Our group's plants mould the child-safety shutters of European mains sockets and still put them together by hand. The group's automation team needs an automatic assembly machine for this work. It will build twelve a year for the plants' lines and look after them itself, so worn or product-specific pieces must change with hand tools.

An assembly has four pieces, which arrive loose in bulk: a carrier (40 x 20 x 7 mm), a spring (4 mm across, 10 long), a shutter (26 x 16.4 x 8) and a cover (40 x 20 x 5). The spring lies in the carrier, the shutter goes over it, and the cover is pressed on. Each moulding fits only one way round, and the springs tangle. In the socket, two plug pins, 4 mm thick and 19 apart, open the shutter with about 4 N together. An assembly with no spring, or with a jammed shutter, must never reach the good ones.

The machine runs two shifts in a dry hall at up to 35 °C. One operator fills several machines from the floor.

The team has a general machine shop with welding and assembly. Regular suppliers offer moulding, extrusion, forging, casting, sheet work, heat treatment, grinding and coating.

| Need | Target or limit |
|---|---|
| Rate | one assembly every 3 s or faster |
| Floor space, all included | 2.8 x 1.7 m |
| Filling height | 1.7 m at most |
| Mass | 650 kg at most |
| Force on the cover | 400 N |
| Test | every assembly, for its spring and a free shutter; rejects kept apart |
| Supply | 230 V single-phase, 50 Hz, 1.5 kW; air at 0.5 MPa |
| Air failure | a raised tool stays up |
| Build cost | 45,000 euros |

**Design reasoning**

**1. What three seconds allow**

The work divides into eight steps: carrier in, spring in, shutter on, feel for the spring, cover on, press, test, unload. A pick-and-place head needs four 30 mm lifts at 200 mm/s, two 80 mm strokes at 300 mm/s and two grips of 0.05 s: 1.2 s. One robot placing four pieces in turn would need 4.9 s before it pressed or tested anything. So all eight steps must run at once.

**2. A dial, not a line of pallets**

A line would need a pallet return and a clamp at every station. A dial returns its own nests. Eight nests at 150 mm radius stand 115 mm apart, and 56 mm wide uprights fit round them. The dial is 12 mm aluminium, 360 across.

The nests are hardened tool steel O1, with 0.1 mm of play on each side of the carrier. Their walls reach up to the cover and centre that too. Two screws release a nest.

**3. Turning the dial and holding it still**

A servo table would do this, but the cost aim favours a bought cam indexer with a 200 W induction gearmotor. The cam locks the dial in dwell.

- Time: 1,400 rpm / 15 = 93 rpm. The 270° of drive takes 0.48 s.
- Torque: 0.12 kg m² x about 19 rad/s² = 2.3 N m, before friction.
- Overload: the clutch trips at 12 N m, which is 12 / 0.15 = 80 N at a nest.

**4. Mouldings that must lie one way in four**

Hand-filled magazines would tie up the operator, so each moulding gets a vibratory bowl. A 490 N magnet and three leaf springs leaning 25° twist the bowl. The left one rises 0.26 mm each way at 50 Hz, a peak of 26 m/s², so parts hop. That stays inside the 0.6 mm magnet gap.

The twist bends a leaf on edge as well as flat. The leaves are therefore waisted, from 44 to 29 mm on the left bowl and to 19 on the other two large ones. This should tune them just above 50 Hz, which is still to be tested. Their fatigue life over two shifts has yet to be worked out.

On the outer track a wiper sheds stacked parts. Two sensors then read each part's front edge and one telling height, and an air jet blows wrong ones off into the pan. A short vibrating track carries the rest to a shuttle that separates one. Bowl and track swing 0.8 and 0.4 mm, so a 1.5 mm gap keeps them apart.

**5. Keeping the shaking away from the tools**

One plate under the dial and all the feeders would be about 2.45 x 1.35 m. At 18.5 mm it weighs 480 kg, which the 650 kg limit can't bear. The three large bowls stand on their own welded stands instead. The dial's table is then 950 x 750 mm and, with its holes, 101 kg.

**6. Springs that tangle**

The spring bowl stands on a platform over the table, which takes no floor. Its springs run downhill to the gate, and from there down to the dial. An air blast in a hood on its side throws tangled springs about until they part, at a rate still to be tested.

In the gate, a 9 mm shuttle in a 10.9 mm slot takes one spring from the queue. Air blows it to a nose standing in the carrier, and a blade lays it flat.

The blade's slide has no end lock, and without air it could sink 5 mm inside the raised nose. A return spring therefore stands in the nose, under the slide's table. Its 0.46 N/mm x 5 mm = 2.3 N carry the blade and table, about 0.07 kg or 0.7 N. With the blade down, it takes 4.6 N of the cylinder's 39 N.

**7. Three loading heads from one set of drawings**

Parts are fed at the level where they are set down, so every head has the same strokes. Between bowl and dial, only the fingers, shuttles, tracks and feeder posts are made differently. Air cylinders suit two fixed ends and cost less than servo axes. A 16 mm bore gives 100 N for the transfer. A 12 mm bore gives the lift 56 N down and, less its rod, 47 N up. Shock absorbers set the transfer's ends.

**8. Testing twice**

One sprung pin feels for the spring before the cover goes on, so a nest without one gets no cover. After pressing, two pins at 19 mm pitch enter like a plug. Their springs are fitted 6 mm compressed, which gives 1.19 N/mm x 6 mm = 7 N each. The shutter needs 4 N for both, so only a jammed one pushes a pin back. The sensor sees a pin only once it is 1.5 mm back, so a shutter that needs up to about 2 x 1.19 x 7.5 = 18 N still passes. The team must say how stiff is jammed; softer springs lower that. A flap sends rejects down their own lane of the chute.

**9. Pressing with 400 N**

At 0.5 MPa a 32 mm bore gives π x 16² x 0.5 = 402 N, which leaves nothing for seal friction. The press therefore has a 40 mm bore, good for π x 20² x 0.5 = 628 N, and a regulator on its own valve. About 0.35 MPa gives 440 N, and a test sets it to 400 N at the punch. The upright's middle is 75 mm from the punch: 30 N m / 2,530 mm³ across its bolt holes = 12 MPa. It leans back about 0.4 mm at its top. An anvil 0.2 mm under the dial catches an overload.

**10. Power, air and stopping**

The cabinet under the table is closed and has no fan. An estimated 190 W over 2.7 m² of skin at 5.5 W/m²K warms it by 13 K. In a 35 °C hall that is 48 °C, for which the bought controls' ratings must be checked. Most looms rise through grommets in the table, and hoses loop over the heads. Pendant wires run inside its post.

The stop button, or taking off the front panel, cuts the motor and dumps the cylinders' air. A brake stops the dial, end locks hold the raised heads, and the return spring holds the blade.

**Making twelve a year**

- Frames: mild steel S235 square tube, sawn, welded and coated. This needs no tooling.
- Table: S235 plate, ground on both faces, drilled, reamed and nickel plated.
- Cabinet panels and bowl covers: laser-cut steel DC01, folded or rolled.
- Uprights, beams and arms: aluminium 6061-T6, milled from flat bar. Dowels fix each station's place.
- Nests, fingers, shuttles and blade: O1, milled, hardened and ground on both faces.
- Bowls: stainless steel 304, spun, rolled and welded; the large ones are then lined.
- Bowl bases: sand-cast iron with 2° draft, turned on the deck; the large ones have pockets between ribs. They put weight under the shaken top.
- Bought: indexer, gearmotor, cylinders, slide tables, ball rails, grippers, magnets, sensors, valves, controls and pendant case.

**Assembly and service**

1. Weld and coat cabinet and stands. Lower in the wired backplate and bolt on the table.
2. Fit indexer, motor and belt, then the dial with its nests already on.
3. Set up the three stands, and on the table the shuttles, tracks and loading heads. Jack screws bring each track to its shuttle.
4. Fit chute and sorter, then the other stations, built on the bench and dowelled to their feet.
5. Fit the spring feeder, the pendant and the large bowls. Pipe, wire and close the panels.

The front and rear panels lift off magnet catches. Fingers, shuttles and nests change with hex keys. So do the large bowls, which have their sensor bridges welded on.

**Check against the brief**

- Rate: to be tested. Heads and dial need 1.2 + 0.48 = 1.7 s, before valve delays. The bowls are slower: if one carrier in four lies right and they climb at 60 mm/s, 4 x 40 / 60 = 2.7 s.
- Floor space: met without the enclosure, about 2.5 x 1.45 m with hoses and the sorter extended. That leaves 0.3 m in length and 0.25 m in width, to be checked once the enclosure is drawn.
- Filling height: met, 1,504 mm at the spring bowl's rim, of 1,700 allowed. How long a bowlful lasts at 1,200 assemblies an hour must be worked out; one operator with several machines may need hoppers.
- Mass: met by estimate without the enclosure, 550 kg. The enclosure may weigh 650 - 550 = 100 kg at most, also to be checked.
- Cover force: met. The 40 mm bore has 628 - 400 = 228 N to spare for seal friction, and the regulator takes off what isn't needed.
- Test and sorting: provided on every assembly; reliability to be tested.
- Supply: met. The motor's 1.1 A (440 VA), the magnets' 444 VA and the 150 W control supply make about 1.0 kVA, under the 1.5 kW limit. Cylinders are sized for 0.5 MPa.
- Air failure: met for heads at their top. End locks hold the eight raised heads, and the return spring's 2.3 N hold the blade and its slide's table, which weigh 0.7 N. A head caught in mid-stroke can sink: the team must say whether it may, or rod locks are needed. The brake answers only the stop button and front panel, so lost air must trip it too.
- Cost: not costed. Air cylinders, the induction motor, shared head drawings and untooled sheet and bar work serve it. The full list, enclosure included, must be priced against 45,000 euros before release.

The main weakness is that the stations have no guard. A hand can reach a 400 N press, so the machine needs an interlocked enclosure, with the bowls left open for filling, before anyone works beside it. Bowl tuning also depends on how stiffly the leaves are clamped. The enclosure's doors, and its openings for the tracks, the chute and the hose loops, have still to be worked out; the model doesn't have it yet.

design.py (build123d, millimetres) builds the pieces and their assembly, and ends with product, the parts list, where each made piece names the folder of its shop programs. Its other words: bodies: what moves as one, the first standing still; joins: how the copies of a body hold; joints: a tree, each at 0 in the pose drawn; stops: copies that meet at the end of a range; couples: gears, screws, belts and cables; springs: their two ends; cables: drawn only; order: each copy with the way it comes from, and how far; show: about six seconds of the product at work; beside: lies by the product; yearly: how many are made in a year; spec: the ratings, loads, sizes and flows of such a product; drives: what moves each axis; tools: tool points with their payload. Part 1 of 6:

FILE: design.py
"""Socket shutter assembly machine: four bowl feeders supply eight stations round a cam-indexed dial."""
import math
from dataclasses import dataclass

from build123d import *


X, Y, Z = Vector(1, 0, 0), Vector(0, 1, 0), Vector(0, 0, 1)
PITCH = {3: 0.5, 4: 0.7, 5: 0.8, 6: 1, 8: 1.25, 10: 1.5, 12: 1.75, 16: 2}
CLEARANCE = {3: 3.4, 4: 4.5, 5: 5.5, 6: 6.6, 8: 9, 10: 11, 12: 13.5}
HEAD = {3: 5.5, 4: 7, 5: 8.5, 6: 10, 8: 13, 10: 16, 12: 18}    # ISO 4762
QUENCH_RADIUS = 0.762    # inside corners of hardened pieces, as a stock cutter leaves them
POINT = 0.3    # length of a drill's point, in diameters
EDGE_BREAK = 0.3    # chamfer on the open cut edges of pieces that are too large to tumble
EDGE_ROUND = 0.5


def grid(xs, ys, zs):
    return [Vector(x, y, z) for x in xs for y in ys for z in zs]


def pair(pitch, middle=0):
    return middle - pitch / 2, middle + pitch / 2


def polar(r, angle, z=0):
    return Vector(r * math.cos(math.radians(angle)), r * math.sin(math.radians(angle)), z)


def ring_of(r, count, first=0, z=0):
    return [polar(r, first + k * 360 / count, z) for k in range(count)]


def moved(place, points):
    return [(place * Pos(p)).position for p in points]


def seat(origin, x_dir, z_dir):
    return Plane(origin, x_dir, z_dir).location


# ---- cabinet and stands
TABLE_W, TABLE_D, TABLE_T, TABLE_Z = 950, 750, 18.5, 750    # ground flat from 19.05 plate
TUBE, TUBE_WALL, TUBE_R = 38.1, 3, 4.5
FRAME_W, FRAME_D, FRAME_LOW, FRAME_TOP = TABLE_W - 10, TABLE_D - 10, 125, TABLE_Z - TABLE_T
CAP_T, PAD_W, PAD_T = 15.88, 25, 7.94    # welded on to take threads
LEG_SPOTS = grid(pair(FRAME_W - TUBE), pair(FRAME_D - TUBE), [0])
LONG_RAIL, SIDE_RAIL = FRAME_W - 2 * TUBE, FRAME_D - 2 * TUBE
RAIL_LOW, RAIL_HIGH = FRAME_LOW + TUBE / 2, FRAME_TOP - TUBE / 2
CATCH_HOLES, INTERLOCK_HOLES = (grid(pair(pitch), [10], [TUBE / 2]) for pitch in (600, 22))
SHEET_T, FLOOR_T, PANEL_LIP, PANEL_GAP = 1.21, 1.52, 18, 3
OPENING_H = FRAME_TOP - FRAME_LOW - 2 * TUBE
DOOR_W, DOOR_H = LONG_RAIL - 2 * PANEL_GAP, OPENING_H - PANEL_GAP
PULL_W, PULL_H, PULL_PITCH, PULL_DROP = 100, 36, 665, 74
PULL_SPOTS = grid(pair(PULL_PITCH), [DOOR_H / 2 - PULL_DROP], [0])
DOOR_STUD = Vector(-DOOR_W / 2, -40, 11)    # for the earth strap, in the lip
STAND_W, STAND_D, STAND_H, STAND_T, STAND_RAIL_Z = 390, 350, 585, 4.76, 154
AIR_UNIT_AT = Vector(-235, 170, 0)    # on the left panel
AIR_UNIT_HOLES = grid(pair(50, AIR_UNIT_AT.X), [AIR_UNIT_AT.Y + 30], [0])
AIR_PORTS = [Vector(-110, 170, 0), AIR_UNIT_AT - Y * 8]    # oiled air for the cylinders, dry air for the jets
MAINS_PORT, MAIN_SWITCH_AT = Vector(-120, -200, 0), Vector(-120, -100, 0)    # on the right panel
EXHAUST_PORT, GLAND_HOLE = Vector(-270, 220, 0), 16.4    # in the floor
GROMMET_HOLE = 28
FOOT_TOP = 150
PLUG_AT = Vector(1060, 695, 18)

# ---- backplate
BACK_Y, BACK_T, BACK_W = FRAME_D / 2 - TUBE - PAD_T, 4.76, 856    # its edges leave no room for a finger
BACK_SCREWS = grid(pair(760), [0], [RAIL_LOW, RAIL_HIGH])
DIN_L, DIN_ROWS, DIN_SCREWS = 780, (625, 500), (-360, 0, 360)
CONTROLLER_SPOTS, CONTROLLER_PITCH = grid([100 * (k - 3) for k in range(7)], [0], [375]), 130
MANIFOLDS = {"Valve manifold": (10, grid([-160, 105], [0], [225])), "Jet manifold": (6, [Vector(330, 0, 225)])}    # valves, places
VALVE_W, MANIFOLD_END = 19.5, 13
DUMP_AT, DUMP_PITCH = Vector(-340, 0, 225), 50
EARTH_AT, LUG_THICK, LUG_L = Vector(385, 0, 440), 1.4, 18
STRAP_PORT, STRAP_HOLE = Vector(-405, 0, 450), 11    # for the rear panel's earth strap
FRAME_EARTH, TABLE_EARTH = Vector(FRAME_W / 2 - TUBE, 200, RAIL_LOW), Vector(390, 220, FRAME_TOP)
# left edge on the rail, width, height, depth
DIN_DEVICES = {"Breaker": (310, 54, 82, 72), "Contactor": (255, 45, 78, 86), "Inverter": (165, 72, 128, 118), "Power supply": (100, 40, 125, 112),
               "Safety relay": (60, 23, 100, 114), "PLC": (-330, 350, 90, 86)}

# ---- work and dial
PART_Z, POCKET_PLAY, POCKET_LEAD = 926, 0.2, 0.8
TRANSFER, LIFT, ESCAPE = 80, 30, 25


@dataclass(frozen=True)
class Work:
    """One of the customer's mouldings. A head has one lift stroke, so each is fed at the level where it is set down."""
    name: str
    length: int
    width: float
    height: int
    level: float     # of its underside
    pocket: int      # depth of the pocket that holds it
    tip: float       # fingertips, above its underside
    key: tuple       # the spot whose height tells which way round it lies: x, y

    @property
    def floor(self):
        """Of its track: parts step down into the shuttle."""
        return self.level + STEP_DOWN

    @property
    def feeder_z(self):
        """The middle of its linear feeder's leaves."""
        return self.floor - TRACK_FLOOR - FEEDER_BAR_H - FEEDER_GAP / 2

    @property
    def post(self):
        return self.feeder_z - FEEDER_GAP / 2 - FEEDER_BASE_H - FEEDER_PLATE_SEAT.position.Z - FEEDER_PLATE_T


# The spring is laid slack against a post in the carrier, and the shutter's window goes over both.
# Pressing the cover home over the carrier's lip wedges the shutter 1 along, against the spring.
PART_R, PART_WALL, PART_FLOOR, PART_LIP, STEP_DOWN = 3, 1.3, 1.5, 1, 0.3
# Each leaves its bowl face up and with its -x end first. Only then is the carrier's key on its groove, the shutter's on a ramp, and the cover's on its whole roof.
CARRIER = Work("Carrier", 40, 20, 7, PART_Z, 3, 3.5, (-5, 0))
SHUTTER = Work("Shutter", 26, 16.4, 8, PART_Z + PART_FLOOR, 3, 6, (7, 0))
COVER = Work("Cover", 40, 20, 5, PART_Z + CARRIER.height, 2, 2.5, (16.5, 5))
WORK = {work.name.lower(): work for work in (CARRIER, SHUTTER, COVER)}
SPRING_D, SPRING_L, SPRING_POST, SPRING_GROOVE, WINDOW = 4, 10, 4.4, 0.6, (12, 6.6)
DIAL_Y, DIAL_D, DIAL_Z, DIAL_T, NESTS, NEST_R = -130, 360, 900, 12, 8, 150
NEST_L, NEST_W, NEST_H = 50, 48, COVER.level + COVER.tip - DIAL_Z - DIAL_T    # its walls centre the cover as well as the carrier
NEST_FLOOR, NEST_SLOT = PART_Z - DIAL_Z - DIAL_T, 15    # the slot lets in the fingers, the spring's nose and the sensors' light
NEST_SHELF, NEST_NOTCH = NEST_FLOOR + CARRIER.pocket, 9
DOWEL_TIGHT, DOWEL_FREE = 0.03, 0.03    # reamed under in the piece that keeps a dowel, over in the piece that it locates
DOWEL_SLOT = 8    # overall length of the seat of a dowel that only clocks its piece
NEST_SCREWS, NEST_DOWELS = [Vector(12, 17), Vector(-12, -17)], [Vector(-12, 17), Vector(12, -17)]
NEST_SEATS = [Rot(0, 0, k * 360 / NESTS) * Pos(NEST_R, 0, DIAL_T) for k in range(NESTS)]
SPIGOT_D, DIAL_SCREWS, DIAL_DOWEL = 60, ring_of(48, 6), polar(48, 30)
CAM_X, CAM_Z, INDEXER_H, INDEXER_FOOT = -80, 80, 130, 15
INDEXER_SPAN = (-135, 75)
INDEXER_BOLTS = grid([INDEXER_SPAN[0] + 11, INDEXER_SPAN[1] - 11], pair(148), [0])
INDEXER_DOWELS = [INDEXER_BOLTS[0] + X * 20, INDEXER_BOLTS[3] - X * 20]    # it is ordered with a reamed hole at the first and a slot at the second
PULLEY_D, BELT_W, BELT_Y, BELT_CENTRES = 24 * 5 / math.pi, 15, 97, 170    # HTD 5M, 24 teeth, 460 belt
MOTOR_FACE, MOTOR_BOLTS, BRACKET_T = 70, grid(pair(85), [0], pair(85)), 4.76
MOTOR_Z = TABLE_Z + CAM_Z - BELT_CENTRES
BRACKET_BOLTS = grid(pair(70), [-32], [0])
GUARD_T, GUARD_W, GUARD_H, GUARD_D, GUARD_FOOT, GUARD_SCREWS = 1.9, 60, 108, 48, 18, grid(pair(36), [0], [-11])
GUARD_SEAT = seat((CAM_X, DIAL_Y + BELT_Y + 22, TABLE_Z), X, -Y)
CUP_D, CUP_Z, CUP_H, CUP_WALL, CUP_FLOOR, CUP_BORE, CUP_SCREWS = 160, 916, 26, 8, 6, 20, ring_of(15, 3)
NEST_CHECKS = {0: PART_Z + 10.8, 92: PART_Z + 8.3, 180: PART_Z + 5, 225: PART_Z + 5}    # angle: height that only the part just laid in reaches; 92 passes the shutter's ramp
SENSOR_L, NEST_SENSOR_L, SENSOR_HEAD = 16, 40, 8    # M6 fibre heads; a lens brings the spot to 0.5 across

# ---- stations: x outward from the dial's centre, z from the floor
LOADERS = {"carrier": 180, "shutter": 90, "cover": 0}
SPRING_AT, CHECK_AT, PRESS_AT, PROBE_AT, UNLOAD_AT = 135, 45, 315, 270, 225
POST_W, POST_T, UPRIGHT_X, UPRIGHT_TOP = 56, 20, 215, 1060
FOOT_L, FOOT_H = 50, 60
FOOT_BOLTS, FOOT_TAPS = grid([-36], pair(32), [0]), grid([0], pair(32), [45])
FOOT_DOWELS, POST_DOWELS, DOWEL_IN = grid([-12], pair(42), [0]), grid([0], [0], [20, 52]), 10    # 6 dowels, and how far they stand out
GUIDE_H, CARRIAGE_HOLES, CARRIAGE_THREAD, RAIL_PITCH = 13, 20, 3.5, 25    # MGN12H
CARRIAGE_SUNK = 3    # leaves 3 of an M3 x 10 in the carriage
PLATE_T, BLOCK_T = 10, 12
GRIP_W, GRIP_T, GRIP_H, JAW_L, JAW_OUT, JAW_TRAVEL = 30, 24, 42.5, 15, 15.5, 3    # MHZ2-16D
GRIP_SIDE_HOLES, GRIP_TOP_HOLES, JAW_HOLES = grid(pair(24), [0], [-20]), grid(pair(22), [0], [0]), (-3.5, -10.5)
FINGER_W, FINGER_T, JAW_SPARE = 8, 10, 0.5    # spare: travel left when a jaw meets the part
PICK_X = NEST_R + TRANSFER
GRIP_Z = 1032
FINGER_Z = GRIP_Z - GRIP_H - 1
LIFT_X, LIFT_PLATE_Y = PICK_X + 60, -GRIP_T / 2 - PLATE_T
SADDLE_Y = LIFT_PLATE_Y - GUIDE_H - PLATE_T
BEAM_T, BEAM_H, BEAM_Z, BEAM_ENDS = 15, 50, 1010, (147, 388)
BEAM_Y = SADDLE_Y - GUIDE_H - BEAM_T
BEAM_RAIL_X, LONG_GUIDE, SHORT_GUIDE = 255, (175, (-75, 0, 75)), (100, (-37.5, 37.5))
COLUMN_X, BEAM_SCREWS, BEAM_DOWELS = 348, grid(pair(32), [0], pair(30)), grid([0], [0], pair(36))
END_SCREWS, CYLINDER_RISE, ABSORBER_DROP = pair(26), 10, 13
SADDLE_SPAN, SADDLE_TOP = (-20, 55), 90
LIFT_RAIL_Z, LIFT_CARRIAGE_Z, HEAD_SCREWS = 1045, 1055, pair(20)
ROD_OUT, ROD_GRIP = 28, 10    # pen cylinder: rod beyond the shoulder, thread in the driven piece
LIFT_PLATE_TOP = BEAM_Z + SADDLE_TOP + BLOCK_T - ROD_OUT + ROD_GRIP - LIFT_CARRIAGE_Z
COUPLING_L = BEAM_ENDS[1] + BLOCK_T - ROD_OUT + ROD_GRIP - LIFT_X - SADDLE_SPAN[1]


@dataclass(frozen=True)
class Slide:
    """A bought slide table. It extends along +x; the origin is the front edge of its underside."""
    bore: int
    stroke: int
    width: int
    height: int
    length: int
    screw: int
    base_taps: tuple
    ports: int = -1    # the side that its throttles stand on
    lock: bool = False    # a sprung pin holds it extended when the air goes

    @property
    def top(self):
        return self.height + (10 if self.bore > 10 else 8)

    @property
    def front_taps(self):
        return grid([-12], pair(24 if self.bore > 10 else 15), [self.top])

    @property
    def rear_taps(self):
        return [p + X * (26 - self.length) for p in self.front_taps]

    @property
    def end_taps(self):
        return grid([END_PLATE], pair(22 if self.bore > 10 else 14), [self.height / 2 + 4])

    @property
    def underside(self):
        return grid(self.base_taps, [0], [0])


END_PLATE, CROSS_HOLES = 9, grid([-16, -40], [0], [4.5])
LIFT_SLIDE, PROBE_SLIDE = Slide(16, 30, 36, 30, 85, 4, (-15, -60), lock=True), Slide(16, 20, 36, 30, 75, 4, (-15, -60), lock=True)
CROSS_SLIDE = Slide(16, 125, 36, 30, 180, 4, (-60, -150), 1)
ESCAPE_SLIDE, GATE_SLIDE, PUSHER_SLIDE = Slide(10, ESCAPE, 22, 22, 67, 3, ()), Slide(10, 15, 22, 22, 57, 3, (), 1), Slide(10, 5, 22, 22, 47, 3, (), 1)
SLIDE_SEAT = seat((UPRIGHT_X + POST_T, 0, UPRIGHT_TOP), Z, X)
ARM_T, ARM_W, ARM_SPAN = 14, 40, (-69, 21)    # about the slide's end screws
ARM_X, ARM_HOLES = UPRIGHT_X + POST_T + LIFT_SLIDE.end_taps[0].Z, grid([0], [p.Y for p in LIFT_SLIDE.end_taps], [0])

# probe and check heads
PIN_PITCH, PIN_D = 19, 4    # CEE 7 plug pins
PROBE_YIELD, PROBE_D, PROBE_TIP_L, PROBE_COLLAR, PROBE_SPRING = 6, 5.96, 14, 4, 24
PROBE_COLLAR_D, CLIP_GROOVE = 10, (5, 0.9)    # groove: DIN 6799
PIN_BUSH, BUSH_TIGHT = (6, 8, 10), 0.03    # ISO 3547, PTFE lined: bore, outside, length
PIN_SPRINGS = {"probe": (0.9, 9.8), "check": (0.6, 9.4)}    # wire, outside
# Each probe pin presses with 7 N, and the shutter opens with about 4 N on both: a probe pin yields only to a jammed one.
# The check pin goes through the shutter's window with 1.5 N. It yields 3.2 on the spring, and stops 0.2 over the floor if there is none.
PINS = {"probe": grid(pair(PIN_PITCH, NEST_R), [0], [950]), "check": [Vector(NEST_R - 2.8, 0, SHUTTER.level + 0.2 + PROBE_SLIDE.stroke)]}    # their tips
HOLDER_X, HOLDER_W, HOLDER_FLANGE, HOLDER_SCREWS = 196, 30, 30, grid([0], pair(18), [0])
PROBE_GUIDE_D, PROBE_SHOULDER = 7.6, PROBE_TIP_L + PROBE_COLLAR + PROBE_SPRING - PROBE_YIELD    # guides the spring, and stops the pin
PROBE_CLIP = PROBE_TIP_L + PROBE_COLLAR + PROBE_SPRING + HOLDER_FLANGE
PROBE_L = PROBE_CLIP + 8
PIN_BEAM = PROBE_L + 1.5    # over a pin's tip: the light that it enters when it yields
HOLDER_TOP = UPRIGHT_TOP + END_PLATE + PROBE_SLIDE.stroke
STRIPPER_T, STRIPPER_W, STRIPPER_Z, STRIPPER_SCREWS = 2.66, 30, COVER.level + COVER.height + 0.2, grid([0], pair(16), [924])    # clears a cover that isn't home

# spring inserter and gate
ARM_Z = UPRIGHT_TOP + END_PLATE + LIFT_SLIDE.stroke
SPRING_SEAT = Plane((SPRING_POST, 0, PART_FLOOR - SPRING_GROOVE + SPRING_D / 2), z_dir=-X).location    # in the carrier
NOSE_SEAT = Pos(NEST_R, 0, PART_Z + LIFT_SLIDE.stroke)    # the head's stroke takes it to the middle of the carrier's underside
NOSE_W, NOSE_H, NOSE_SOLE, NOSE_BORE, NOSE_SLOPE, NOSE_SCREWS = 14, 30, PART_FLOOR + 0.3, 4.4, 20, grid([-14, -26], [0], [24])
NOSE_WAY = Vector(-math.cos(math.radians(NOSE_SLOPE)), 0, math.sin(math.radians(NOSE_SLOPE)))
NOSE_PORT = SPRING_SEAT.position + Z * 0.3 + NOSE_WAY * 47    # the bore aims at the carrier's post
NOSE_SLOT, NOSE_SLOT_W, NOSE_SLOT_R, NOSE_TOE = (-6.9, 5.4), 4.8, 1.8, (15, 6.3, 17)    # toe: its end, underside and top, over the cradle
INSERTER_AT, INSERTER_SCREWS = Vector(188, NOSE_W / 2, ARM_Z), grid(pair(20), [PLATE_T / 2], [0])
BLADE_T, BLADE_W, BLADE_FACE = 9, SPRING_D, NEST_R + SPRING_POST - 0.7
BLADE_TIP = NOSE_SEAT.position.Z + SPRING_SEAT.position.Z + SPRING_D / 2 + 0.3 + PUSHER_SLIDE.stroke    # its stroke ends 0.3 over the spring
PUSHER_SEAT = seat((BLADE_FACE + PUSHER_SLIDE.top, INSERTER_AT.Y - PUSHER_SLIDE.width / 2, 990), -Z, -X)
BLADE_SPRING, BLADE_SPRING_FOOT = (0.5, 6), Vector(10, 0, NOSE_TOE[2] - 8)    # wire, outside; it stands in the nose's toe
BLADE_SPRING_L = PUSHER_SEAT.position.Z - END_PLATE - NOSE_SEAT.position.Z - BLADE_SPRING_FOOT.Z    # up to the slide's end plate; 21 when free
HOSE, TUBE_PORT, TUBE_THREAD, TUBE_FITTING_H = 6, 10, 8, 17    # 6 x 5 PTFE tube, in bored-through compression fittings M10 x 1
TUBE_STOP = TUBE_THREAD + 2 + POINT * (TUBE_PORT - 1 - HOSE)    # it butts on the drill's cone
GATE_BORES = 4.7, 4.9, 5    # inlet, shuttle, outlet: no edge stands in the spring's way
GATE_SHUTTLE_T, GATE_SLOT = SPRING_L - 1, SPRING_L + 0.9    # they part springs from 9.15 to 10.9 long
GATE_INLET, GATE_SPAN, GATE_HEIGHTS = 37, (27, 69), (10, 62)
GATE_SCREWS, GATE_MOUNTS = [Vector(34, 0, 18), Vector(62, 0, 54)], grid(pair(32, 30), [0], [-20])
GATE_IN, GATE_OUT = Vector(GATE_INLET, 0, GATE_HEIGHTS[1]), Vector(GATE_INLET + GATE_SLIDE.stroke, 0, GATE_HEIGHTS[0])
BLOW_PORT = Vector(GATE_OUT.X, 0, GATE_IN.Z)    # M5
NEEDLE_HOSE = Vector(12, 0, 9)    # a needle valve's inlet, from its shoulder

# press
PRESS_STROKE, PRESS_HEAD_T, PRESS_BODY, PRESS_BODY_H, PRESS_BOLTS = 25, 16, 52, 60, grid(pair(40), pair(40), [0])
PRESS_BORE, PRESS_AIR = 40, 0.35    # MPa, from the press's own regulator: 440 N, less friction
PRESS_RAIL_Z, PRESS_CARRIAGE_Z, RAM_LEG, RAM_BACK, RAM_TOP = 1003, 1013, 20, 11, 1052
POST_TOP_TAPS = grid([POST_T / 2], pair(32), [0])
PRESS_SPARE = 1    # stroke left when the cover is home, so that the work takes the whole 400 N
PUNCH_D, PUNCH_L = 44, RAM_TOP - RAM_LEG - PRESS_STROKE + PRESS_SPARE - (COVER.level - PART_LIP + COVER.height)
ANVIL_D, ANVIL_L = 25, DIAL_Z - 0.2 - TABLE_Z    # backs the dial against an overload
VALVE_Z, GATE_VALVE_Z, VALVE_HOLES = 1005, 1050, [Vector(0, -12, 10), Vector(0, 12, -10)]

# unloader, chute and sorter, in the machine's frame
UNLOAD_NEST = polar(NEST_R, UNLOAD_AT) + Y * DIAL_Y
UNLOAD_TURN = Rot(0, 0, UNLOAD_AT - 180)
GRIP_OFFSET = 32    # gripper behind the cross slide's rear screws
CROSS_SEAT = seat(UNLOAD_NEST + (CROSS_SLIDE.rear_taps[0].X - GRIP_OFFSET, 0, ARM_Z), -X, -Z)
GRIP_BLOCK_H = ARM_Z - CROSS_SLIDE.top - GRIP_Z
UNLOAD_ARM_AT = polar(ARM_X, UNLOAD_AT, ARM_Z) + Y * DIAL_Y
CHUTE_L, CHUTE_W, CHUTE_H, CHUTE_SLOPE, CHUTE_Y, DIVIDER_H = 500, 110, 30, 23, -260, 25
CHUTE_SEAT = Pos(-200, CHUTE_Y, 889) * Rot(0, -CHUTE_SLOPE, 0)
CHUTE_SCREWS, CHUTE_POST_X, CHUTE_POST_TOP = grid([-172, -140], [CHUTE_W / 2], [17]), -350, 865
CHUTE_PROP_X, CHUTE_PROP_W, CHUTE_PROP_T, CHUTE_PROP_SCREWS = -448, 90, 1.9, grid([-14], pair(60), [0])
SORTER_AT, SORTER_POST_D = Vector(-275, -320, 863), 19
SORTER_SEAT = seat(SORTER_AT - Y * LIFT_SLIDE.length, -Y, Z)
SORTER_POSTS = grid(pair(66), [-25], [0])
FLAP_T, FLAP_SLOPE, FLAP_REACH, FLAP_WING = 4.76, 25, 103, (72, 44)

# ---- escapements, tracks and linear feeders
TRACK_Y, TRACK_END, TRACK_W, TRACK_FLOOR, TRACK_GAP = ESCAPE, 708, 34, 10, 1
TRACK_MOUTH, TRACK_FLARE, HEADROOM = 30, 20, 0.5    # the mouth is wider than the bowl's outlet sweeps
BOWL_GAP, BOWL_STEP, TRACK_SWING, SHUTTLE_FLARE = 1.5, 0.6, 0.4, (4, 0.8)    # bowl and track never meet as they swing
HOME_T, HOME_Z, HOME_LEG, HOME_SCREWS = 3.04, 955, (251, 269), grid([256], [0], [878, 896])    # the bracket of the sensor over a shuttle
ESCAPE_SEAT = seat((PICK_X + 1, TRACK_Y - 28, PART_Z - 12 - ESCAPE_SLIDE.top), -Y, Z)
FEEDER_X, FEEDER_SPAN, FEEDER_W, FEEDER_BAR_H, FEEDER_BASE_H, FEEDER_GAP = 505, 116, 44, 20, 36, 50
FEEDER_BAR_W = FEEDER_W - 4    # swings clear of the covers
STRIP_SHORT = CARRIER.length + 5    # of the track's mouth: a part has stepped down off the bowl's outlet before it goes under the strip
STRIP_T, STRIP_W, STRIP_SPAN = 1.52, 13, (PICK_X + CARRIER.length / 2 + TRACK_GAP - FEEDER_X, TRACK_END - STRIP_SHORT - FEEDER_X)
STRIP_SCREWS = grid([STRIP_SPAN[0] + 25, sum(STRIP_SPAN) / 2, STRIP_SPAN[1] - 25], [3.4 - TRACK_W / 2], [0])
BASE_EARTH, BAR_EARTH = Vector(-40, 8, -FEEDER_GAP / 2), Vector(40, 8, FEEDER_GAP / 2)
FEEDER_PLATE_T, FEEDER_PLATE_SPAN, FEEDER_PLATE_W = 16, (-105, 25), 88
FEEDER_POSTS, FEEDER_PLATE_BOLTS = grid(pair(56, -28), [0], [0]), grid([-70], pair(68), [0])
FEEDER_JACKS, JACK_GAP = grid(pair(54, -70), pair(68), [0]), 3    # M8 set screws: they set the track's height and slope, and the bolts between them lock it
FEEDER_POST_D = 25
FEEDER_COVER_SCREWS, TRACK_SCREWS = grid(pair(24, -12), [0], [-FEEDER_GAP / 2 - 10]), grid(pair(64, 22), [0], [0])
TRACK_BEAM = Vector(115, 4.5)    # from the feeder; off centre, where all three parts are solid
SENSOR_FORK = 30, 12    # half the opening, arm thickness

# ---- bowl feeders: inside
LEAN = 25    # of every leaf spring; at full swing parts hop with nearly 2 g, and climb 60 to 100 mm/s
SIN, COS, TAN = (f(math.radians(LEAN)) for f in (math.sin, math.cos, math.tan))


@dataclass(frozen=True)
class Magnet:
    height: float    # from its seat to the armature's back
    gap: float
    length: int
    width: int
    armature: int
    screw: int
    pull: int        # N

    @property
    def bolts(self):
        return grid(pair(self.length - 2.5 * self.screw), pair(self.width - 2.5 * self.screw), [0])

    @property
    def coil(self):
        return self.length - 5.5 * self.screw

    @property
    def armature_bolts(self):
        return grid(pair(self.length - 2.5 * self.screw), [0], [0])


@dataclass(frozen=True)
class Drive:
    name: str
    magnet: Magnet
    foot: tuple        # rubber foot: diameter, height, thread, circle radius, first angle
    flange: tuple      # base: height, overhang
    step: int
    disc: float
    leaf: tuple        # width, thickness, bolt pitch, clamped length
    clamp: float
    bolt: tuple        # leaf bolt: thread, length
    block: tuple       # length, screw, screw length, screw pitch
    centre: tuple      # bowl bolt: thread, length, hub diameter, hub height
    sheet: float
    shelf: tuple       # spiral: width, thickness

    @property
    def block_h(self):
        return round(self.magnet.height / 2 - (self.leaf[2] - self.leaf[3]) / 2 * COS)

    @property
    def bolt_xs(self):
        return pair(self.leaf[0] / 2)

    @property
    def block_screws(self):
        return grid(pair(self.block[3]), [-0.74 * self.block[0]], [0])

    @property
    def toe(self):
        """Where a spring block's leaning face meets the base."""
        return Pos(0, self.magnet.height / 2 * TAN - self.leaf[1] / 2 / COS, -self.magnet.height / 2)

    @property
    def feet(self):
        return ring_of(self.foot[3], 3, self.foot[4])

    @property
    def deck(self):
        return self.foot[1] + self.flange[0] + self.step

    @property
    def top(self):
        return self.deck + self.magnet.height + self.disc


LARGE = Drive("Large", Magnet(146, 0.6, 110, 80, 20, 8, 490), (50, 28, 8, 115, 270), (47, 16), 15, 19.05, (44, 3.42, 115, 30), 6.35, (8, 20), (42, 8, 50, 27), (12, 35, 100, 19.05), 1.9, (25.4, 2))
SMALL = Drive("Small", Magnet(94, 0.6, 56, 30, 10, 4, 140), (32, 22, 6, 62, 90), (30, 12), 12, 15.88, (30, 1.52, 74, 18), 4.76, (5, 16), (33, 4, 35, 19), (10, 25, 25, 10), 1.21, (7.938, 2))
HUB_SCREWS = ring_of(38, 4, 45)    # with the centre bolt they hold 360 N m by friction; the left bowl shakes with 150
TRACK_MAGNET = Magnet(FEEDER_GAP, 0.4, 56, 30, 10, 4, 115)


@dataclass(frozen=True)
class Bowl:
    """Heights count from the top disc. Angles count back along the parts' way from the outlet."""
    name: str
    drive: Drive
    hand: int          # 1: parts travel anticlockwise
    r: int
    height: int
    spiral: tuple      # turns, pitch, where it ends
    pan: tuple         # radius, floor height, rim height at the outlet's side and opposite
    pan_span: tuple
    twist: float       # degrees each way, at full swing
    plate: float       # thickness of its floor and its pan's: the pan must not ring at the mains' frequency
    waist: float       # of its leaves, which tunes it to just above the mains' frequency
    distance: int = 0  # from the dial's centre
    jet: int = 0       # where air blows wrongly turned parts off their way
    floor: float = 0   # of the track that it feeds

    def angle(self, back):
        return 270 - self.hand * back

    def span(self, first, last):
        return sorted((self.angle(first), self.angle(last)))

    @property
    def leaf_name(self):
        return "Large leaf spring" if self is RIGHT else f"{self.name} bowl leaf spring"

    @property
    def shelf_r(self):
        return self.r - self.drive.sheet - 0.1 - self.drive.shelf[0] / 2

    @property
    def shelf_top(self):
        return self.plate + self.drive.shelf[1] + 0.1 + self.spiral[0] * self.spiral[1]

    @property
    def outlet_r(self):
        return self.r + 0.1 + self.drive.shelf[0] / 2

    @property
    def outlet_z(self):
        return self.floor + BOWL_STEP - STAND_H - self.drive.top

    @property
    def fall(self):
        """Of the outer track, in a degree."""
        return (self.shelf_top - 8 - self.outlet_z) / OUTER_TRACK

    def track_z(self, back):
        return self.outlet_z + self.fall * back

    @property
    def outlet_l(self):
        return self.distance - TRACK_END - BOWL_GAP

    @property
    def skew(self):
        """Degrees that a pan end spans, as it leans in toward the return window."""
        return 0.8 * math.degrees(math.acos(self.r / self.pan[0]))

    @property
    def pack_r(self):
        return self.r - self.drive.leaf[0] / 2 - (24 if self.drive is LARGE else 13)

    @property
    def packs(self):
        """Each spring pack's middle, over the base's deck."""
        return [Rot(0, 0, self.drive.foot[4] + 60 + 120 * k) * Pos(self.pack_r, 0, self.drive.magnet.height / 2) * Rot(0, 0, 90 - 90 * self.hand) for k in range(3)]


LEFT = Bowl("Left", LARGE, 1, 176, 180, (2.75, 55, 175), (290, 82, 168, 150), (70, 302), 0.25, 3.04, 29, 1065, 143, CARRIER.floor)
RIGHT = Bowl("Right", LARGE, -1, 146, 145, (2.25, 54, 175), (230, 55, 146, 116), (15, 305), 0.3, LARGE.sheet, 19, 890, 140, COVER.floor)
RAISED = Bowl("Spring", SMALL, 1, 82, 108, (1.2, 28, 205), (94, 58, 104, 96), (-61.6, 271.6), 0.55, SMALL.sheet, 10, jet=186)    # its pan ends at the hood
FEEDERS = {"carrier": LEFT, "shutter": RIGHT, "cover": RIGHT}
WELD_GAP = 0.1    # degrees
OUTER_TRACK, CROSSOVER, RETURN_WINDOW = 210, (175, 205), (2, 32)    # the window counts from the pan's lower end
FENCE, FENCE_H, DEFLECTOR_H, FEATHER, FEATHER_EDGE = (2, 6.35), 1.5, 12, 15, 0.1
WIPER_AT, WIPER_L, WIPER_H, WIPER_GAP = 173, 66, 14, 1
SELECTOR_T, SELECTOR_W, SELECTOR_Z, EDGE_BEAM_Y = 4.76, 29, 32, 5    # a part can tip over the fence under its sensors
OUTLET_W, OUTLET_NOTCH = 27, 28    # wider than the outer track on both sides
CLIP_W, CLIP_H, CLIP_T, CLIP_REACH, CLIP_XS = 18, 22, 1.52, 14, (75, 195)
PAN_END_H, OUTLET_WALL, COVER_GAP, COVER_SCREW_Z, LEAD_AT = 18, 10, 3, 7, 0.55
COVER_PLAY, BUSH_HOLE, CLINCH_HOLE = 0.15, 12.7, 4.2
JET_D, JET_L, JET_BORE, JET_Z = 9.5, 12, 2, 3.5    # the bore is a hole in the sheet behind it
SKIRT, DECK_T, RIB_W, DRAFT = 20, 30, 40, math.tan(math.radians(2))
PIPE_D, PIPE_WALL, PIPE_L, PIPE_MOUTH, UNION_GRIP = 9.525, 2.3, 135, 8.5, 12
LEDGE_W, LEDGE_T = 3.5, 1.9
HOOD_AT, HOOD_W, HOOD_H, HOOD_STEP, HOOD_END, HOOD_NOSE = 345, 40, 92, 112, 150, 44    # inside width; radii of its tall part and its nose
HOOD_WINDOWS, HOOD_SPAN, PAN_WINDOW = ((SMALL.sheet + 0.1, 13), (62, 88)), 22, (305, 327)
HOOD_SEAT, HOOD_ROOT = Rot(0, 0, HOOD_AT), math.sqrt(RAISED.r ** 2 - (HOOD_W / 2) ** 2) + 0.1
HOOD_JET = Vector(97, HOOD_W / 2 + SHEET_T, 5)
SLOT_AT, SLOT_SCREW_AT, SLOT_SCREW_Z = {"Large": 120, "Small": 245}, 252, 93
PLATFORM_X, PLATFORM_Y, PLATFORM_D, PLATFORM_T, PLATFORM_Z, RAISED_X = (-384, -147), 130, 180, 12.7, 1222, -285
GATE_SEAT = seat((PLATFORM_X[0] - PLATE_T - GATE_SLIDE.width / 2, PLATFORM_Y - 30, 1195), Y, Z)

# ---- pendant
PENDANT_AT, PENDANT_W, PENDANT_D, PENDANT_WALL, PENDANT_CORNER = Vector(385, 90, 1485), 300, 120, 18, 36
PANEL_T, PANEL_SET = 4.76, 6
PANEL_SCREWS = grid(pair(236), [0], pair(170))
SCREEN_AT, SCREEN_W, SCREEN_H, SCREEN_CUT = Vector(2, 0, 20), 204, 148, (180, 126)
SCREEN_SCREWS = grid(pair(192), [0], pair(136))
SWITCH_SPOTS, SWITCH_D = grid([-71, 0, 72], [0], [-92]), 22    # IEC 60947-5-1 holes
MAST_D, MAST_WALL, NECK_H, NECK_SOCKET = 50.8, 3, 62, 40
MAST_FLANGE_D, MAST_BOLTS = 120, ring_of(47, 4, 45)
MAST_L = PENDANT_AT.Z - PENDANT_W / 2 - NECK_H + NECK_SOCKET - TABLE_Z - CAP_T
LIGHT_D, LIGHT_BASE, LIGHT_LENS, LIGHT_RING, LIGHT_SCREWS = 50, 140, 50, 11, grid([0], pair(34), [0])


def station(angle):
    return Pos(0, DIAL_Y) * Rot(0, 0, angle)


UPRIGHT_SEAT = Pos(UPRIGHT_X, 0, TABLE_Z)
INSERTER_FOOT_SEAT = Pos(UPRIGHT_X + POST_T, 0, TABLE_Z) * Rot(0, 0, 180)    # outside its upright, so that the belt guard can be drawn off
COLUMN_SEAT = Pos(COLUMN_X, BEAM_Y, TABLE_Z) * Rot(0, 0, -90)
ESCAPE_POST_SEAT = Pos(ESCAPE_SEAT.position.X + ESCAPE_SLIDE.width / 2 + POST_T, TRACK_Y, TABLE_Z) * Rot(0, 0, 180)
CHUTE_POST_SEAT = Pos(CHUTE_POST_X, CHUTE_Y + CHUTE_W / 2 + POST_T, TABLE_Z) * Rot(0, 0, -90)
PLATFORM_SEATS = [Pos(PLATFORM_X[0] + POST_T, PLATFORM_Y, TABLE_Z) * Rot(0, 0, 180), Pos(PLATFORM_X[1] - POST_T, PLATFORM_Y, TABLE_Z)]
UPRIGHT_ANGLES = (SPRING_AT, CHECK_AT, PRESS_AT, PROBE_AT, UNLOAD_AT)
STATION_SEATS = [*(station(a) * (INSERTER_FOOT_SEAT if a == SPRING_AT else UPRIGHT_SEAT) for a in UPRIGHT_ANGLES),
                 *(station(a) * s for a in LOADERS.values() for s in (COLUMN_SEAT, ESCAPE_POST_SEAT))]    # dowelled, as the indexer is
FOOT_SEATS = [*STATION_SEATS, CHUTE_POST_SEAT, *PLATFORM_SEATS]
FEEDER_PLATE_SEAT = Pos(FEEDER_X, TRACK_Y, TABLE_Z + JACK_GAP)
INDEXER_SEAT = Pos(0, DIAL_Y, TABLE_Z)
CHUTE_PROP_SEAT = Pos(CHUTE_PROP_X, CHUTE_Y, TABLE_Z)
BRACKET_SEAT = Pos(CAM_X, DIAL_Y + MOTOR_FACE, FRAME_TOP)
UPRIGHT_GROMMETS = {a: Vector(180, -48 if a == UNLOAD_AT else 48) for a in UPRIGHT_ANGLES}    # the unloader's is clear of the motor
LOADER_GROMMET, FEEDER_GROMMET, GATE_GROMMET, SORTER_GROMMET = Vector(280, -90), Vector(398, -38), Vector(-410, 40), Vector(-365, -312)
GROMMET_SPOTS = [*(moved(station(a), [p])[0] for a, p in UPRIGHT_GROMMETS.items()),
                 *(p for a in LOADERS.values() for p in moved(station(a), [LOADER_GROMMET, FEEDER_GROMMET])), GATE_GROMMET, SORTER_GROMMET]


# ================================================================ features

def block(xs, ys, zs, mode=Mode.ADD):
    """A box; each size is (from, to), or a width about the origin."""
    spans = [sorted(s) if isinstance(s, tuple) else pair(s) for s in (xs, ys, zs)]
    with Locations(tuple(sum(s) / 2 for s in spans)):
        Box(*(b - a for a, b in spans), mode=mode)


def round_bar(d, points, way, length, mode=Mode.ADD):
    with Locations(*(Plane(Vector(p), z_dir=way) for p in points)):
        Cylinder(d / 2, length, align=(Align.CENTER, Align.CENTER, Align.MIN), mode=mode)


def drill(d, points, way, depth):
    round_bar(d, points, way, depth, Mode.SUBTRACT)


def clear(m, points, way, depth):
    drill(CLEARANCE[m], points, way, depth)


def counterbore(m, points, way, depth, sunk=None):
    clear(m, points, way, depth)
    drill(HEAD[m] + 1, points, way, sunk or m + 0.5)


def pilot(core, points, way, deep):
    drill(core, points, way, deep)
    with Locations(*(Plane(Vector(p) + way * deep, z_dir=way) for p in points)):
        Cone(core / 2, 0, POINT * core, align=(Align.CENTER, Align.CENTER, Align.MIN), mode=Mode.SUBTRACT)


def tap(m, points, way, depth, fine=None):
    """A blind thread, with its pilot hole two pitches deeper."""
    pitch = fine or PITCH[m]
    drill(m, points, way, depth)
    pilot(round(m - pitch + 1e-6, 1), points, way, depth + 2 * pitch)


def dowel_seat(points, way):
    """A blind sliding fit for a 6 dowel."""
    drill(6 + DOWEL_FREE, points, way, DOWEL_IN + 1)
    pilot(5.8, points, way, DOWEL_IN + 3)


def dowel_slot(point, run, depth):
    """A sliding fit for a 6 dowel, cut along +z. It is long toward the piece's other locator, so their distance needn't be close."""
    with BuildSketch(Plane(point, run, Z)) as sketch:
        SlotOverall(DOWEL_SLOT, 6 + DOWEL_FREE)
    extrude(sketch.sketch, depth, mode=Mode.SUBTRACT)


def top_and_bottom(blank):
    levels = blank.faces().filter_by(Axis.Z).group_by(Axis.Z)
    return levels[0] + levels[-1]


def cut_faces(blank):
    """The narrow faces that the laser leaves round a sheet piece."""
    return [face for face in blank.faces().filter_by(GeomType.PLANE) if face.area < face.outer_wire().length]


def rims_and_windows(shell):
    """A rolled shell's cut faces, but for the two that meet in its seam."""
    height = shell.faces().filter_by(Axis.Z).sort_by(Axis.Z)[-1].center().Z
    return [face for face in cut_faces(shell) if face.bounding_box().size.Z < height - 1]


def long_edges(face):
    """A face's outline, but for where it crosses a sheet's thickness."""
    return [edge for edge in face.outer_wire().edges() if edge.geom_type != GeomType.LINE or edge.length > 2]


def dressed(blank, faces, rounded=False):
    """A blank with its edges broken round the faces that this function picks."""
    with BuildPart() as part:
        add(blank)
        edges = [edge for face in faces(part) for edge in long_edges(face)]
        if rounded:
            fillet(edges, EDGE_ROUND)
        else:
            chamfer(edges, EDGE_BREAK)
    return part.part


def tube_port(point, way, bore, depth):
    """A thread for a tube fitting, and the springs' way on from it."""
    tap(TUBE_PORT, [point], way, TUBE_THREAD, fine=1)
    drill(bore, [point], way, depth)


def shifted(points, by):
    return [p + by for p in points]


def outline(points, plane=Plane.XY, rounded=()):
    """A polygon; rounded lists (corner's number, radius)."""
    with BuildSketch(plane) as sketch:
        Polygon(*points, align=None)
        for k, radius in rounded:
            fillet(sketch.vertices().sort_by_distance((*points[k], 0))[0], radius)
    return sketch.sketch


def prism(points, plane, span, rounded=(), mode=Mode.ADD):
    """An outline on XY, XZ or YZ, drawn out over a span of the third axis."""
    way = Vector(*map(abs, plane.z_dir))
    low, high = span if isinstance(span, tuple) else pair(span)
    extrude(outline(points, Plane(way * low, plane.x_dir, plane.z_dir), rounded), high - low, dir=way, mode=mode)


def spun(points, rounded=(), mode=Mode.ADD):
    """An outline in (radius, z), turned about z."""
    revolve(outline(points, Plane.XZ, rounded), Axis.Z, mode=mode)


def folded(points, thickness, plane, span):
    """Sheet along a line of corners, lying to its left, bent at a radius of one thickness."""
    corners = [Vector(p) for p in points]
    lefts = [Z.cross(b - a).normalized() for a, b in zip(corners, corners[1:])]
    inner = [c + (a + b) * (thickness / (1 + a.dot(b))) for c, a, b in zip(corners, lefts[:1] + lefts, lefts + lefts[-1:])]
    turns = [(k + 1, a.cross(b).Z > 0) for k, (a, b) in enumerate(zip(lefts, lefts[1:]))]
    radii = [(k, thickness * (1 + left)) for k, left in turns] + [(2 * len(points) - 1 - k, thickness * (2 - left)) for k, left in turns]
    prism([(p.X, p.Y) for p in corners + inner[::-1]], plane, span, radii)


def sector(radii, angles, heights, mode=Mode.ADD):
    """Part of a ring round z."""
    with BuildSketch(Plane.XY.offset(heights[0])) as sketch:
        with BuildLine():
            for radius in radii:
                CenterArc((0, 0), radius, angles[0], angles[1] - angles[0])
            for angle in angles:
                Line(*(polar(radius, angle) for radius in radii))
        make_face()
    extrude(sketch.sketch, heights[1] - heights[0], dir=Z, mode=mode)


def hexagon(flats, point, way, length, mode=Mode.ADD):
    with BuildSketch(Plane(Vector(point), z_dir=way)) as sketch:
        RegularPolygon(flats / 2, 6, major_radius=False)
    extrude(sketch.sketch, length, mode=mode)


def slab(width, depth, radius, plane, thickness, mode=Mode.ADD):
    with BuildSketch(plane) as sketch:
        RectangleRounded(width, depth, radius)
    extrude(sketch.sketch, thickness, mode=mode)


ORIGIN = [Vector()]
CARRIAGE = grid(pair(CARRIAGE_HOLES), [0], pair(CARRIAGE_HOLES))    # on an upright plate


# ================================================================ cabinet and stands

def tube(length, plane):
    with BuildPart() as part:
        slab(TUBE, TUBE, TUBE_R, plane, length)
        slab(TUBE - 2 * TUBE_WALL, TUBE - 2 * TUBE_WALL, TUBE_R - TUBE_WALL, plane, length, Mode.SUBTRACT)
    return part.part


def rail(length):
    return tube(length, Plane.YZ.offset(-length / 2))


def make_cabinet_leg():
    return tube(FRAME_TOP - CAP_T - FRAME_LOW, Plane.XY)


def make_long_rail():
    with BuildPart() as part:
        add(rail(LONG_RAIL))
        drill(3, CATCH_HOLES + INTERLOCK_HOLES, -Z, TUBE_WALL)
    return part.part


def make_side_rail():
    return rail(SIDE_RAIL)


def leg_cap(m):
    with BuildPart() as part:
        slab(TUBE, TUBE, TUBE_R, Plane.XY, CAP_T)
        drill(m, ORIGIN, Z, CAP_T)
    return part.part


def make_foot_cap():
    return leg_cap(16)


def make_top_cap():
    return leg_cap(10)


def pad(m):
    with BuildPart() as part:
        slab(PAD_W, PAD_W, 3, Plane.XY, PAD_T)
        drill(m, ORIGIN, Z, PAD_T)
    return part.part


def make_backplate_pad():
    return pad(6)


def make_earth_pad():
    return pad(4)


def floor_plate():
    with BuildPart() as part:
        with BuildSketch():
            Rectangle(FRAME_W - 16, FRAME_D - 16)
            with Locations(*LEG_SPOTS):
                Rectangle(TUBE + 12, TUBE + 12, mode=Mode.SUBTRACT)
        extrude(amount=FLOOR_T)
        drill(GLAND_HOLE, [EXHAUST_PORT], Z, FLOOR_T)
    return part.part


def make_cabinet_floor():
    return dressed(floor_plate(), top_and_bottom)


def tray(width, height):
    """A panel with its four edges folded back; its outside lies on z = 0."""
    relief = 4 * SHEET_T + 1
    with BuildPart() as part:
        for plane, across, along in ((Plane.XZ, width, height), (Plane.YZ, height, width)):
            folded([(-across / 2, PANEL_LIP), (-across / 2, 0), (across / 2, 0), (across / 2, PANEL_LIP)], SHEET_T, plane, along - relief)
    return part.part


def make_door_panel():
    with BuildPart() as part:
        add(tray(DOOR_W, DOOR_H))
        with Locations(*PULL_SPOTS):
            Box(PULL_W + 0.4, PULL_H + 0.4, 4 * SHEET_T, mode=Mode.SUBTRACT)
        drill(4, [DOOR_STUD], X, SHEET_T)
    return part.part


def make_left_panel():
    with BuildPart() as part:
        add(tray(SIDE_RAIL - 1, OPENING_H))
        clear(5, AIR_UNIT_HOLES, Z, SHEET_T)
        drill(GROMMET_HOLE, AIR_PORTS, Z, SHEET_T)
    return part.part


def make_right_panel():
    with BuildPart() as part:
        add(tray(SIDE_RAIL - 1, OPENING_H))
        drill(GLAND_HOLE, [MAINS_PORT], Z, SHEET_T)
        drill(SWITCH_D + 0.4, [MAIN_SWITCH_AT], Z, SHEET_T)
    return part.part


def table_plate():
    """Its top is z = 0."""
    def flat(points):
        return [Vector(p.X, p.Y) for p in points]

    m8 = [p for s in FOOT_SEATS for p in moved(s, FOOT_BOLTS)] + moved(BRACKET_SEAT, BRACKET_BOLTS) + shifted(MAST_BOLTS, PENDANT_AT)
    m8 += [p for a in LOADERS.values() for p in moved(station(a) * FEEDER_PLATE_SEAT, FEEDER_PLATE_BOLTS)]
    with BuildPart() as part:
        slab(TABLE_W, TABLE_D, 5, Plane.XY, -TABLE_T)
        clear(10, LEG_SPOTS, -Z, TABLE_T)
        drill(8, flat(m8 + shifted(SORTER_POSTS, SORTER_AT)), -Z, TABLE_T)
        drill(10, flat(moved(INDEXER_SEAT, INDEXER_BOLTS)), -Z, TABLE_T)
        drill(6 - DOWEL_TIGHT, flat(moved(INDEXER_SEAT, INDEXER_DOWELS) + [p for s in STATION_SEATS for p in moved(s, FOOT_DOWELS)]), -Z, TABLE_T)
        drill(8, moved(station(PRESS_AT), [X * NEST_R]), -Z, TABLE_T)
        drill(5, flat(moved(GUARD_SEAT, GUARD_SCREWS) + moved(CHUTE_PROP_SEAT, CHUTE_PROP_SCREWS)), -Z, TABLE_T)
        tap(4, shifted([TABLE_EARTH], Z * -TABLE_Z), Z, 8)
        drill(GROMMET_HOLE, [*GROMMET_SPOTS, Y * DIAL_Y, *flat([PENDANT_AT])], -Z, TABLE_T)
        slab(PULLEY_D + 18, BELT_W + 9, 8, Plane((CAM_X, DIAL_Y + BELT_Y, 0)), -TABLE_T, Mode.SUBTRACT)
    return part.part


def make_table():
    return dressed(table_plate(), top_and_bottom)


def make_stand_leg():
    return tube(STAND_H - STAND_T - FRAME_LOW, Plane.XY)


def make_stand_long_rail():
    return rail(STAND_W - 2 * TUBE)


def make_stand_short_rail():
    return rail(STAND_D - 2 * TUBE)


def stand_plate():
    with BuildPart() as part:
        slab(STAND_W, STAND_D, TUBE_R, Plane.XY, -STAND_T)
        clear(8, LARGE.feet, -Z, STAND_T)
    return part.part


def make_stand_top():
    return dressed(stand_plate(), top_and_bottom)


def manifold_screws(valves):
    return grid(pair(valves * VALVE_W + 2 * MANIFOLD_END), [0], [0])


def make_backplate():
    taps = grid(DIN_SCREWS, [0], DIN_ROWS) + [EARTH_AT]
    taps += [p + Z * z for p in CONTROLLER_SPOTS for z in pair(CONTROLLER_PITCH)] + [p + q for valves, spots in MANIFOLDS.values() for p in spots for q in manifold_screws(valves)]
    with BuildPart() as part:
        block(BACK_W, (0, BACK_T), (BACK_SCREWS[0].Z - 15, BACK_SCREWS[1].Z + 15))
        clear(6, BACK_SCREWS, Y, BACK_T)
        drill(STRAP_HOLE, [STRAP_PORT], Y, BACK_T)
        drill(4, taps + [DUMP_AT + Z * z for z in pair(DUMP_PITCH)], Y, BACK_T)
    return part.part


# ================================================================ dial

def make_motor_bracket():
    """Hangs under the table; slots set the belt's tension."""
    drop = FRAME_TOP - MOTOR_Z
    with BuildPart() as part:
        folded([(BRACKET_T, -drop - 62), (BRACKET_T, 0), (-50, 0)], BRACKET_T, Plane.YZ, 116)
        clear(8, BRACKET_BOLTS, -Z, BRACKET_T)
        with BuildSketch(Plane.XZ):
            with Locations(*((p.X, p.Z - drop) for p in MOTOR_BOLTS)):
                SlotOverall(13, CLEARANCE[8], rotation=90)
            with Locations((0, -drop)):
                Circle(22)
        extrude(amount=-BRACKET_T, mode=Mode.SUBTRACT)
    return part.part


def make_belt_guard():
    """Hoods the upper pulley. Its back lies on z = 0, and it stands on y = 0; its sides are notched over the indexer's foot."""
    half, relief = GUARD_W / 2, 2 * GUARD_T + 0.5
    with BuildPart() as part:
        folded([(-half, GUARD_D), (-half, 0), (half, 0), (half, GUARD_D)], GUARD_T, Plane.XZ, (relief, GUARD_H - relief))
        folded([(GUARD_T, -GUARD_FOOT), (GUARD_T, 0), (GUARD_H, 0), (GUARD_H, GUARD_D)], GUARD_T, Plane.YZ, GUARD_W - 2 * relief)
        block(GUARD_W, (0, INDEXER_FOOT + 1), (GUARD_D - 15, GUARD_D), Mode.SUBTRACT)
        clear(5, GUARD_SCREWS, Y, GUARD_T)
    return part.part

def make_dial():
    with BuildPart() as part:
        spun([(SPIGOT_D / 2, 0), (DIAL_D / 2, 0), (DIAL_D / 2, DIAL_T), (SPIGOT_D / 2, DIAL_T)])
        counterbore(6, shifted(DIAL_SCREWS, Z * DIAL_T), -Z, DIAL_T)
        drill(6 - DOWEL_TIGHT, [DIAL_DOWEL], Z, DIAL_T)
        drill(5 - DOWEL_TIGHT, [p for s in NEST_SEATS for p in moved(s, NEST_DOWELS)], -Z, DIAL_T)
        drill(4, [p for s in NEST_SEATS for p in moved(s, NEST_SCREWS)], -Z, DIAL_T)
    return part.part


def make_nest():
    left, right = pair(NEST_SLOT)
    with BuildPart() as part:
        slab(NEST_L, NEST_W, 3, Plane.XY, NEST_H)
        slab(CARRIER.length + POCKET_PLAY, CARRIER.width + POCKET_PLAY, PART_R, Plane.XY.offset(NEST_H), NEST_FLOOR - NEST_H, Mode.SUBTRACT)
        fillet(part.edges().filter_by_position(Axis.Z, *pair(0.1, NEST_FLOOR)), QUENCH_RADIUS)
        chamfer(part.faces().sort_by(Axis.Z)[-1].inner_wires()[0].edges(), POCKET_LEAD)
        prism([(left, NEST_SHELF), (right, NEST_SHELF), (right, NEST_H), (left, NEST_H)], Plane.YZ, NEST_L, [(0, QUENCH_RADIUS), (1, QUENCH_RADIUS)], Mode.SUBTRACT)
        with BuildPart(mode=Mode.SUBTRACT) as notches:    # the screws' heads stay under the punch and the stripper
            for screw in NEST_SCREWS:
                slab(NEST_NOTCH, 3 * NEST_NOTCH, NEST_NOTCH / 3, Plane(screw + (0, math.copysign(NEST_NOTCH, screw.Y), NEST_SHELF)), NEST_H)
            fillet(notches.edges().group_by(Axis.Z)[0], QUENCH_RADIUS)
        clear(4, NEST_SCREWS, Z, NEST_SHELF)
        drill(5 + DOWEL_FREE, NEST_DOWELS, Z, NEST_H)
    return part.part


def make_sensor_cup():
    """Stands still on the indexer's centre, and looks at the nests from inside."""
    r = CUP_D / 2
    with BuildPart() as part:
        spun([(CUP_BORE / 2, 0), (r, 0), (r, CUP_H), (r - CUP_WALL, CUP_H), (r - CUP_WALL, CUP_FLOOR), (CUP_BORE / 2, CUP_FLOOR)])
        clear(4, CUP_SCREWS, Z, CUP_FLOOR)
        for angle, z in NEST_CHECKS.items():
            drill(6, [polar(r, angle, z - CUP_Z)], -polar(1, angle), CUP_WALL + 1)
    return part.part


# ================================================================ uprights

def make_upright_foot():
    with BuildPart() as part:
        block((-FOOT_L, 0), POST_W, (0, FOOT_H))
        counterbore(8, shifted(FOOT_BOLTS, Z * FOOT_H), -Z, FOOT_H)
        tap(8, FOOT_TAPS, -X, 18)
        dowel_seat(FOOT_DOWELS[:1], Z)
        dowel_slot(FOOT_DOWELS[1], Y, DOWEL_IN + 1)
        dowel_seat(POST_DOWELS, -X)
    return part.part


def post(top, dowelled=True):
    """A bar that stands on the table, with its face x = 0 against a foot."""
    block((0, POST_T), POST_W, (0, top - TABLE_Z))
    clear(8, FOOT_TAPS, X, POST_T)
    if dowelled:
        drill(6 - DOWEL_TIGHT, POST_DOWELS, X, POST_T)


def on_post(post_seat, points):
    """Where lines through these points, square to a post, meet its face."""
    return [Vector(0, p.Y, p.Z) for p in moved(post_seat.inverse(), points)]


def make_slide_upright():
    with BuildPart() as part:
        post(UPRIGHT_TOP)
        counterbore(4, on_post(UPRIGHT_SEAT, moved(SLIDE_SEAT, LIFT_SLIDE.underside)), X, POST_T, 5)
        tap(5, shifted(STRIPPER_SCREWS, Z * -TABLE_Z), X, 11)
    return part.part


def make_press_upright():
    with BuildPart() as part:
        post(UPRIGHT_TOP)
        tap(3, grid([0], [0], [PRESS_RAIL_Z - TABLE_Z + z for z in SHORT_GUIDE[1]]), X, 8)
        tap(3, shifted(VALVE_HOLES, Vector(POST_T, 0, VALVE_Z - TABLE_Z)), -X, 10)
        tap(6, shifted(POST_TOP_TAPS, Z * (UPRIGHT_TOP - TABLE_Z)), -Z, 14)
    return part.part


def make_column():
    with BuildPart() as part:
        post(BEAM_Z + BEAM_H / 2)
        clear(6, on_post(COLUMN_SEAT, shifted(BEAM_SCREWS, Vector(COLUMN_X, 0, BEAM_Z))), X, POST_T)
        drill(6 - DOWEL_TIGHT, on_post(COLUMN_SEAT, shifted(BEAM_DOWELS, Vector(COLUMN_X, 0, BEAM_Z))), X, POST_T)
    return part.part


def make_escapement_post():
    with BuildPart() as part:
        post(PART_Z - TRACK_FLOOR - 12)
        tap(3, shifted(on_post(ESCAPE_POST_SEAT, moved(ESCAPE_SEAT, CROSS_HOLES)), X * POST_T), -X, 10)
        tap(4, moved(ESCAPE_POST_SEAT.inverse(), shifted(HOME_SCREWS, Y * (TRACK_Y + POST_W / 2))), Y, 10.5)
    return part.part
